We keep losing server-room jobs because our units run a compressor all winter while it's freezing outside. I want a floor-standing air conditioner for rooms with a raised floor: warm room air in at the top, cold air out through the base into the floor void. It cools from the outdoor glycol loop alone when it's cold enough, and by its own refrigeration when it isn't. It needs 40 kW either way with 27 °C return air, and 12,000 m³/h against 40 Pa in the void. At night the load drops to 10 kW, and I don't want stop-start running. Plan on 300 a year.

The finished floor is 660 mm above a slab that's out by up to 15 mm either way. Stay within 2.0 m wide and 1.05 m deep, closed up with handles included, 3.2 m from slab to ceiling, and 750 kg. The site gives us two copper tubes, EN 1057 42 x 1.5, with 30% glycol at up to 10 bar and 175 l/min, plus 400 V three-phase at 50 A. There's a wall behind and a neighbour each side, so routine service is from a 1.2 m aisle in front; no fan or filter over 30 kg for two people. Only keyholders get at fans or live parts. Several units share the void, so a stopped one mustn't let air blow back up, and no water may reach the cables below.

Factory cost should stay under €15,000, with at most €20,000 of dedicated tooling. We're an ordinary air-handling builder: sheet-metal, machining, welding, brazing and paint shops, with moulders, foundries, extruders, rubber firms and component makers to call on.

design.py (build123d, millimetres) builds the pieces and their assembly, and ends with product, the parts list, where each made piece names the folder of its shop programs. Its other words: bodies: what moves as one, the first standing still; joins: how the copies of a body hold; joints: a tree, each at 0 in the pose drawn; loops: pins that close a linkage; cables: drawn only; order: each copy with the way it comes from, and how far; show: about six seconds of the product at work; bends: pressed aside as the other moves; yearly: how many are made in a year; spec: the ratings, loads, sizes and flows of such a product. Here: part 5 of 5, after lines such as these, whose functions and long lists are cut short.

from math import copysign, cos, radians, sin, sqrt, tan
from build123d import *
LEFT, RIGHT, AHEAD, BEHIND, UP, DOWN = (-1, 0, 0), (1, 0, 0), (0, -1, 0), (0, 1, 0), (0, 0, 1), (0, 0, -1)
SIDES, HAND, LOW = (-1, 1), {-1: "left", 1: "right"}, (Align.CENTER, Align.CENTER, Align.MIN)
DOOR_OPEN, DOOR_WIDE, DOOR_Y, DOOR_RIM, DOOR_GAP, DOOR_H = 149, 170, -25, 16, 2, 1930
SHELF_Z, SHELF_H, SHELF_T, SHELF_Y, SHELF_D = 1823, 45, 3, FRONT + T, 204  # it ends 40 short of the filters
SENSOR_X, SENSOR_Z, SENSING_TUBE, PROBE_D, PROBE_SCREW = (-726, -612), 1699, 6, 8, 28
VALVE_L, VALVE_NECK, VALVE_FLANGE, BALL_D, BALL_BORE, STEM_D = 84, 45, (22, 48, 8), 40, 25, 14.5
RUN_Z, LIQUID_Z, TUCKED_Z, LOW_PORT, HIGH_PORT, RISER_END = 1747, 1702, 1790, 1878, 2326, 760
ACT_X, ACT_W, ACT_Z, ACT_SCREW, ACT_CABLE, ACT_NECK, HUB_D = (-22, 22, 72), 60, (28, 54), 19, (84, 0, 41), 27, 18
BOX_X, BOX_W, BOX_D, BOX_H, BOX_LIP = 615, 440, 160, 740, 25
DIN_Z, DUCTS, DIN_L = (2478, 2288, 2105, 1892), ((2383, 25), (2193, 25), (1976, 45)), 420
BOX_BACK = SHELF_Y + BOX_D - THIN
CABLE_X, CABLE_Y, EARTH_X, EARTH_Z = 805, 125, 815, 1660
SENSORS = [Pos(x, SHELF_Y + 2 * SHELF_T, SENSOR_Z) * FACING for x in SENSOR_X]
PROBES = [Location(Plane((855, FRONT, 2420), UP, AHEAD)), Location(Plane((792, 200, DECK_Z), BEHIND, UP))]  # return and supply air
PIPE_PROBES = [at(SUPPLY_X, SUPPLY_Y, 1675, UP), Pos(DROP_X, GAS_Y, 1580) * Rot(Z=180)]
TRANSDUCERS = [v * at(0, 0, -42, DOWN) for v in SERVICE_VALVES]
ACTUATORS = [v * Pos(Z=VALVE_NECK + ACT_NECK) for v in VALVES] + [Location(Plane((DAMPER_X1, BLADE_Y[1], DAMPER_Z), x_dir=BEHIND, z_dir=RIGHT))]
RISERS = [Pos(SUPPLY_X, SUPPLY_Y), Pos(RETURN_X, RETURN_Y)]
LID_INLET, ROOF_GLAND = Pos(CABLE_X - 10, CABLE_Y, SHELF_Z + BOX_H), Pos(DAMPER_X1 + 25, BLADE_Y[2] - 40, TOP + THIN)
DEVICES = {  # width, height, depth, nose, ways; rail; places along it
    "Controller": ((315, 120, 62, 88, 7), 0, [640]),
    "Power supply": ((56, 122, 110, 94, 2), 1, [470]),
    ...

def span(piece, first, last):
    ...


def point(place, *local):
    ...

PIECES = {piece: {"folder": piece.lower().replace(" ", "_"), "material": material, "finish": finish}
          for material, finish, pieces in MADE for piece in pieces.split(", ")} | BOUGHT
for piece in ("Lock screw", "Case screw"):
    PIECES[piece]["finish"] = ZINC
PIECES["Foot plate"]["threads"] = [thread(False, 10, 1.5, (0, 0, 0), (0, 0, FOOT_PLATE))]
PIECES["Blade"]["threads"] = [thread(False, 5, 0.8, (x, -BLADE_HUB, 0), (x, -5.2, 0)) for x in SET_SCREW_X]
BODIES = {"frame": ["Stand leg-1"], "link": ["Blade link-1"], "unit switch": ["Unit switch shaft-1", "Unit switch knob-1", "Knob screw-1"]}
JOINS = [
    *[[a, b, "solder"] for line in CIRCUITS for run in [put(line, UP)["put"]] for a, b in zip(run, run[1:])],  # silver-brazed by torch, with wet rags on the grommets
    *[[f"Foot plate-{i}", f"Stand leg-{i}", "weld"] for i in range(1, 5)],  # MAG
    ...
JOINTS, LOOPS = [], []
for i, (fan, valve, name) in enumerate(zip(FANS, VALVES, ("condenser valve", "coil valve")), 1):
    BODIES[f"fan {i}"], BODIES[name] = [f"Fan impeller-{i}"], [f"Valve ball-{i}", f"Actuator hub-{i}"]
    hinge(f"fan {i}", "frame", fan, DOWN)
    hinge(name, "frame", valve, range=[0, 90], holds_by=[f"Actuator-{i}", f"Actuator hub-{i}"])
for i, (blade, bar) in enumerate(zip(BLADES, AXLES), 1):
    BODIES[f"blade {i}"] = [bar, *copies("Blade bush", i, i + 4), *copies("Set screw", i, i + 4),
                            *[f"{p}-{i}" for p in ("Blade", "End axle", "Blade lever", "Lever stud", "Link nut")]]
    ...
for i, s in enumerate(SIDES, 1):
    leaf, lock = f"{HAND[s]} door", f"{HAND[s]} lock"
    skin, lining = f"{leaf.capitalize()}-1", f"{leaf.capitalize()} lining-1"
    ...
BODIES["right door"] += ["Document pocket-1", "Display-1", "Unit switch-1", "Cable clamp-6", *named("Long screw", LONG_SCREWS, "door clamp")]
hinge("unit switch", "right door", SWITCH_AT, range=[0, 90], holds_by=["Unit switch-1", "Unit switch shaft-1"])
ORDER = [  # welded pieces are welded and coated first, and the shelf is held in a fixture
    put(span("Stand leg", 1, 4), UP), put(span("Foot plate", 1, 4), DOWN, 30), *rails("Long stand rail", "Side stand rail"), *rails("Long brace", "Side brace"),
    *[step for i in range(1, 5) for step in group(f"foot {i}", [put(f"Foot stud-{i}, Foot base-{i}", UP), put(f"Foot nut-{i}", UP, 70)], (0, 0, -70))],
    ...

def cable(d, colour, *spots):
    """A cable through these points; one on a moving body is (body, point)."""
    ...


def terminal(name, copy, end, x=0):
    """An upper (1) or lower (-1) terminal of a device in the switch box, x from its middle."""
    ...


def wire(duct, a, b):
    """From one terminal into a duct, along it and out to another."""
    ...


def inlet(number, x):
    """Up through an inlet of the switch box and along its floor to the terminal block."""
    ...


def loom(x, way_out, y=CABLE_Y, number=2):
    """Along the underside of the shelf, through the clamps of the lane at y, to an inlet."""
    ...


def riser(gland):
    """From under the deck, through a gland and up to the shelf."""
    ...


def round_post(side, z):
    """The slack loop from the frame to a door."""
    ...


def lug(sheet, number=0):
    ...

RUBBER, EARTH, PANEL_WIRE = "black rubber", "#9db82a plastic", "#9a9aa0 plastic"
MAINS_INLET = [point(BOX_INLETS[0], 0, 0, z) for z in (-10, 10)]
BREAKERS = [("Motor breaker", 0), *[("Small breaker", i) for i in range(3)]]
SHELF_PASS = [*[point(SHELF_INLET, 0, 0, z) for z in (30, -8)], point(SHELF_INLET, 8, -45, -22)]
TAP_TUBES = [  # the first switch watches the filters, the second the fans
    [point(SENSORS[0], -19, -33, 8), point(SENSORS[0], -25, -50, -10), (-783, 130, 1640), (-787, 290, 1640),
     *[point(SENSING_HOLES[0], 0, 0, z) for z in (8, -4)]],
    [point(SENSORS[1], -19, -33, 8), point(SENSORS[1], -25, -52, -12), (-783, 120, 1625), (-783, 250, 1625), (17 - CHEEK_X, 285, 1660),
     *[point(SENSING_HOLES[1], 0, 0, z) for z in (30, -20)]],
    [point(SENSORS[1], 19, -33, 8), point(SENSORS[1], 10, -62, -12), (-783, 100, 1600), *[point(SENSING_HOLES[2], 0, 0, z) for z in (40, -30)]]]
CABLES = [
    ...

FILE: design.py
    cable(5, RUBBER, *[point(TRANSDUCERS[1], 0, 0, z) for z in (30, 45)], (-40, 200, 2260), (-150, 275, 2150), (-280, 250, 2000), *SHELF_PASS, *loom(-260, 0)),
    cable(4, RUBBER, point(PIPE_PROBES[0], 24, 0, 8), (-790, 122, 1720), (-700, CABLE_Y, RUN_Z + 20), (-470, CABLE_Y, RUN_Z + 20), *loom(-380, -90)),
    cable(4, RUBBER, point(PIPE_PROBES[1], 17, 0, 8), (815, 120, 1630), (CABLE_X, CABLE_Y, RUN_Z), *inlet(2, -80)),
    cable(5, RUBBER, *[point(PROBES[0], x, 0, 15) for x in (20, 35)], (820, 45, 2500), (812, 48, 2575), *[point(LID_INLET, 0, 0, z) for z in (20, -10)],
          terminal("Controller", 0, 1, 110)),
    cable(5, RUBBER, *[point(PROBES[1], 0, 0, z) for z in (26, 50)], *riser(0)[2:], *inlet(2, -100)),
    cable(5, RUBBER, point(ACTUATORS[1], *ACT_CABLE), (-280, 60, RUN_Z + 5), (-285, 112, RUN_Z + 25), *loom(-250, -30)),
    *[cable(5, RUBBER, point(p, 0, -38, 8), point(p, 0, -52, -10), point(p, 0, -30, -50), (x + 20, CABLE_Y, RUN_Z + 10),
            (-470, CABLE_Y, RUN_Z + 15), *loom(-380, u)) for p, x, u in zip(SENSORS, SENSOR_X, (-70, -50))],
    *[cable(SENSING_TUBE, "clear", *tube) for tube in TAP_TUBES],  # air tubes
    cable(5, RUBBER, point(ACTUATORS[2], *ACT_CABLE), point(ROOF_GLAND, 10, -20, 82), *[point(ROOF_GLAND, 0, 0, z) for z in (50, 25, -10)],
          point(ROOF_GLAND, 5, -40, -30), point(LID_INLET, 0, 40, 25), point(LID_INLET, 0, 0, -10), terminal("Controller", 0, 1, 140)),
    cable(6, EARTH, terminal("Supply isolator", 0, -1, -12), *MAINS_INLET[::-1], (830, CABLE_Y, EARTH_Z + 20), lug("right cheek", 1)),
    *[cable(6, EARTH, lug(f"{HAND[s]} cheek"), (s * 845, 112, EARTH_Z + 45), (s * 815, 70, EARTH_Z + 40), *round_post(s, EARTH_Z + 40), lug(f"{HAND[s]} door"))
      for s in SIDES],
    *[wire(2, ("Terminal block", 0, 1, 105), (*breaker, -1)) for breaker in BREAKERS[:3]],  # compressor and fans
    *[wire(1, (*breaker, 1), ("Contactor", i, 1)) for i, breaker in enumerate(BREAKERS[:3])],
    *[wire(2, ("Contactor", i, -1), ("Terminal block", 0, 1, x)) for i, x in enumerate((65, 45, 55))],
    *[cable(4, PANEL_WIRE, terminal("Terminal block", 0, -1, 105), (DEVICES["Fuse holder"][2][i] - 15, 180, SHELF_Z + 12), terminal("Fuse holder", i, -1))
      for i in (0, 1)],  # control circuits
    wire(2, ("Fuse holder", 0, 1), (*BREAKERS[3], -1)), wire(2, ("Fuse holder", 1, 1), ("Phase monitor", 0, -1)),
    *[wire(1, (*BREAKERS[3], 1), (name, 0, -1)) for name in ("Power supply", "Transformer")],
    *[wire(1, ("Safety relay", 0, -1), (name, i, 1, 8)) for name, count in (("Contactor", 3), ("Phase monitor", 1)) for i in range(count)],
    *[wire(0, (name, 0, 1), ("Controller", 0, -1, x))
      for name, x in (("Power supply", -135), ("Safety relay", -90), ("Transformer", 0), ("Network module", 135))],
    cable(8, PANEL_WIRE, terminal("Controller", 0, -1, -150), *[(BOX_X - 190, BOX_BACK - 40, z) for z, _ in DUCTS], terminal("Terminal block", 0, 1, -100)),
]
MOUTHS, SHUT = [point(r, 0, 0, RISER_END - 34) for r in RISERS], {"coil valve": 90, "condenser valve": 90}
SPEC = {
    "grams": 610000, "volts": 400, "watts": 15200,
    "air": {"in": list(UP), "watts": 46300, "rise": 11, "inlet": 27},  # the air is cooled by 11 K, not warmed
    "loop": {"of": "water with 30% glycol", "lpm": 143, "bar": 10},
    "flows": [{"of": "water with 30% glycol", "bar": 10, "bore": bore, "lpm": lpm, "in": MOUTHS[0], "out": MOUTHS[1],
               "open": SHUT | {valve: 0}, "shut": SHUT} for valve, bore, lpm in (("coil valve", 15, 143), ("condenser valve", BALL_BORE, 158))],
    "mates": [["Coupling-1", "copper tube EN 1057 42"], ["Device rail-1", "top-hat rail EN 60715 35"]],
    # The cabinet stays in place; behind this cover a fan slides out on its rails to the stop knob, and is lifted off once that is backed out
    "swap": {"pull": list(AHEAD), "grip": "Cover handle-1", "release": "left lock", "tools": True,
             "undo": [*span("Cover knob", 1, 6), *span("Rail screw", 1, 2), "Stop knob-1"]},
}

CLOSED = {"left door": DOOR_OPEN, "right door": DOOR_OPEN}
product = {
    "name": "Downflow precision air conditioner",
    "yearly": 300,
    "pieces": PIECES,
    "bodies": BODIES,
    "joins": JOINS,
    "joints": JOINTS,
    "loops": LOOPS,
    "bends": [*[[f"Blade seal-{i}", f"Blade-{i}"] for i in (1, 2, 3)], ["Side seal-1", "Blade-4"], ["Side seal-2", "Blade-1"]],
    "cables": CABLES,
    "order": ORDER,
    "spec": SPEC,
    "show": [
        {"move": {"blade 2": 90, "coil valve": 90, "left lock": 90, "right lock": 90}, "seconds": 0.7},
        {"move": CLOSED, "seconds": 1.5},
        {"move": CLOSED | {"left lock": 0, "right lock": 0, "unit switch": 90}, "seconds": 0.5},
        {"move": {"blade 2": 0, "coil valve": 0}, "seconds": 0.8},
        {"move": {"fan 1": 1080, "fan 2": 1080}, "seconds": 1.2, "steady": True},
        {"move": CLOSED | {"left lock": 90, "right lock": 90, "unit switch": 0}, "seconds": 0.5},
        {"move": {"left door": 0, "right door": 0}, "seconds": 1.5},
    ],
}
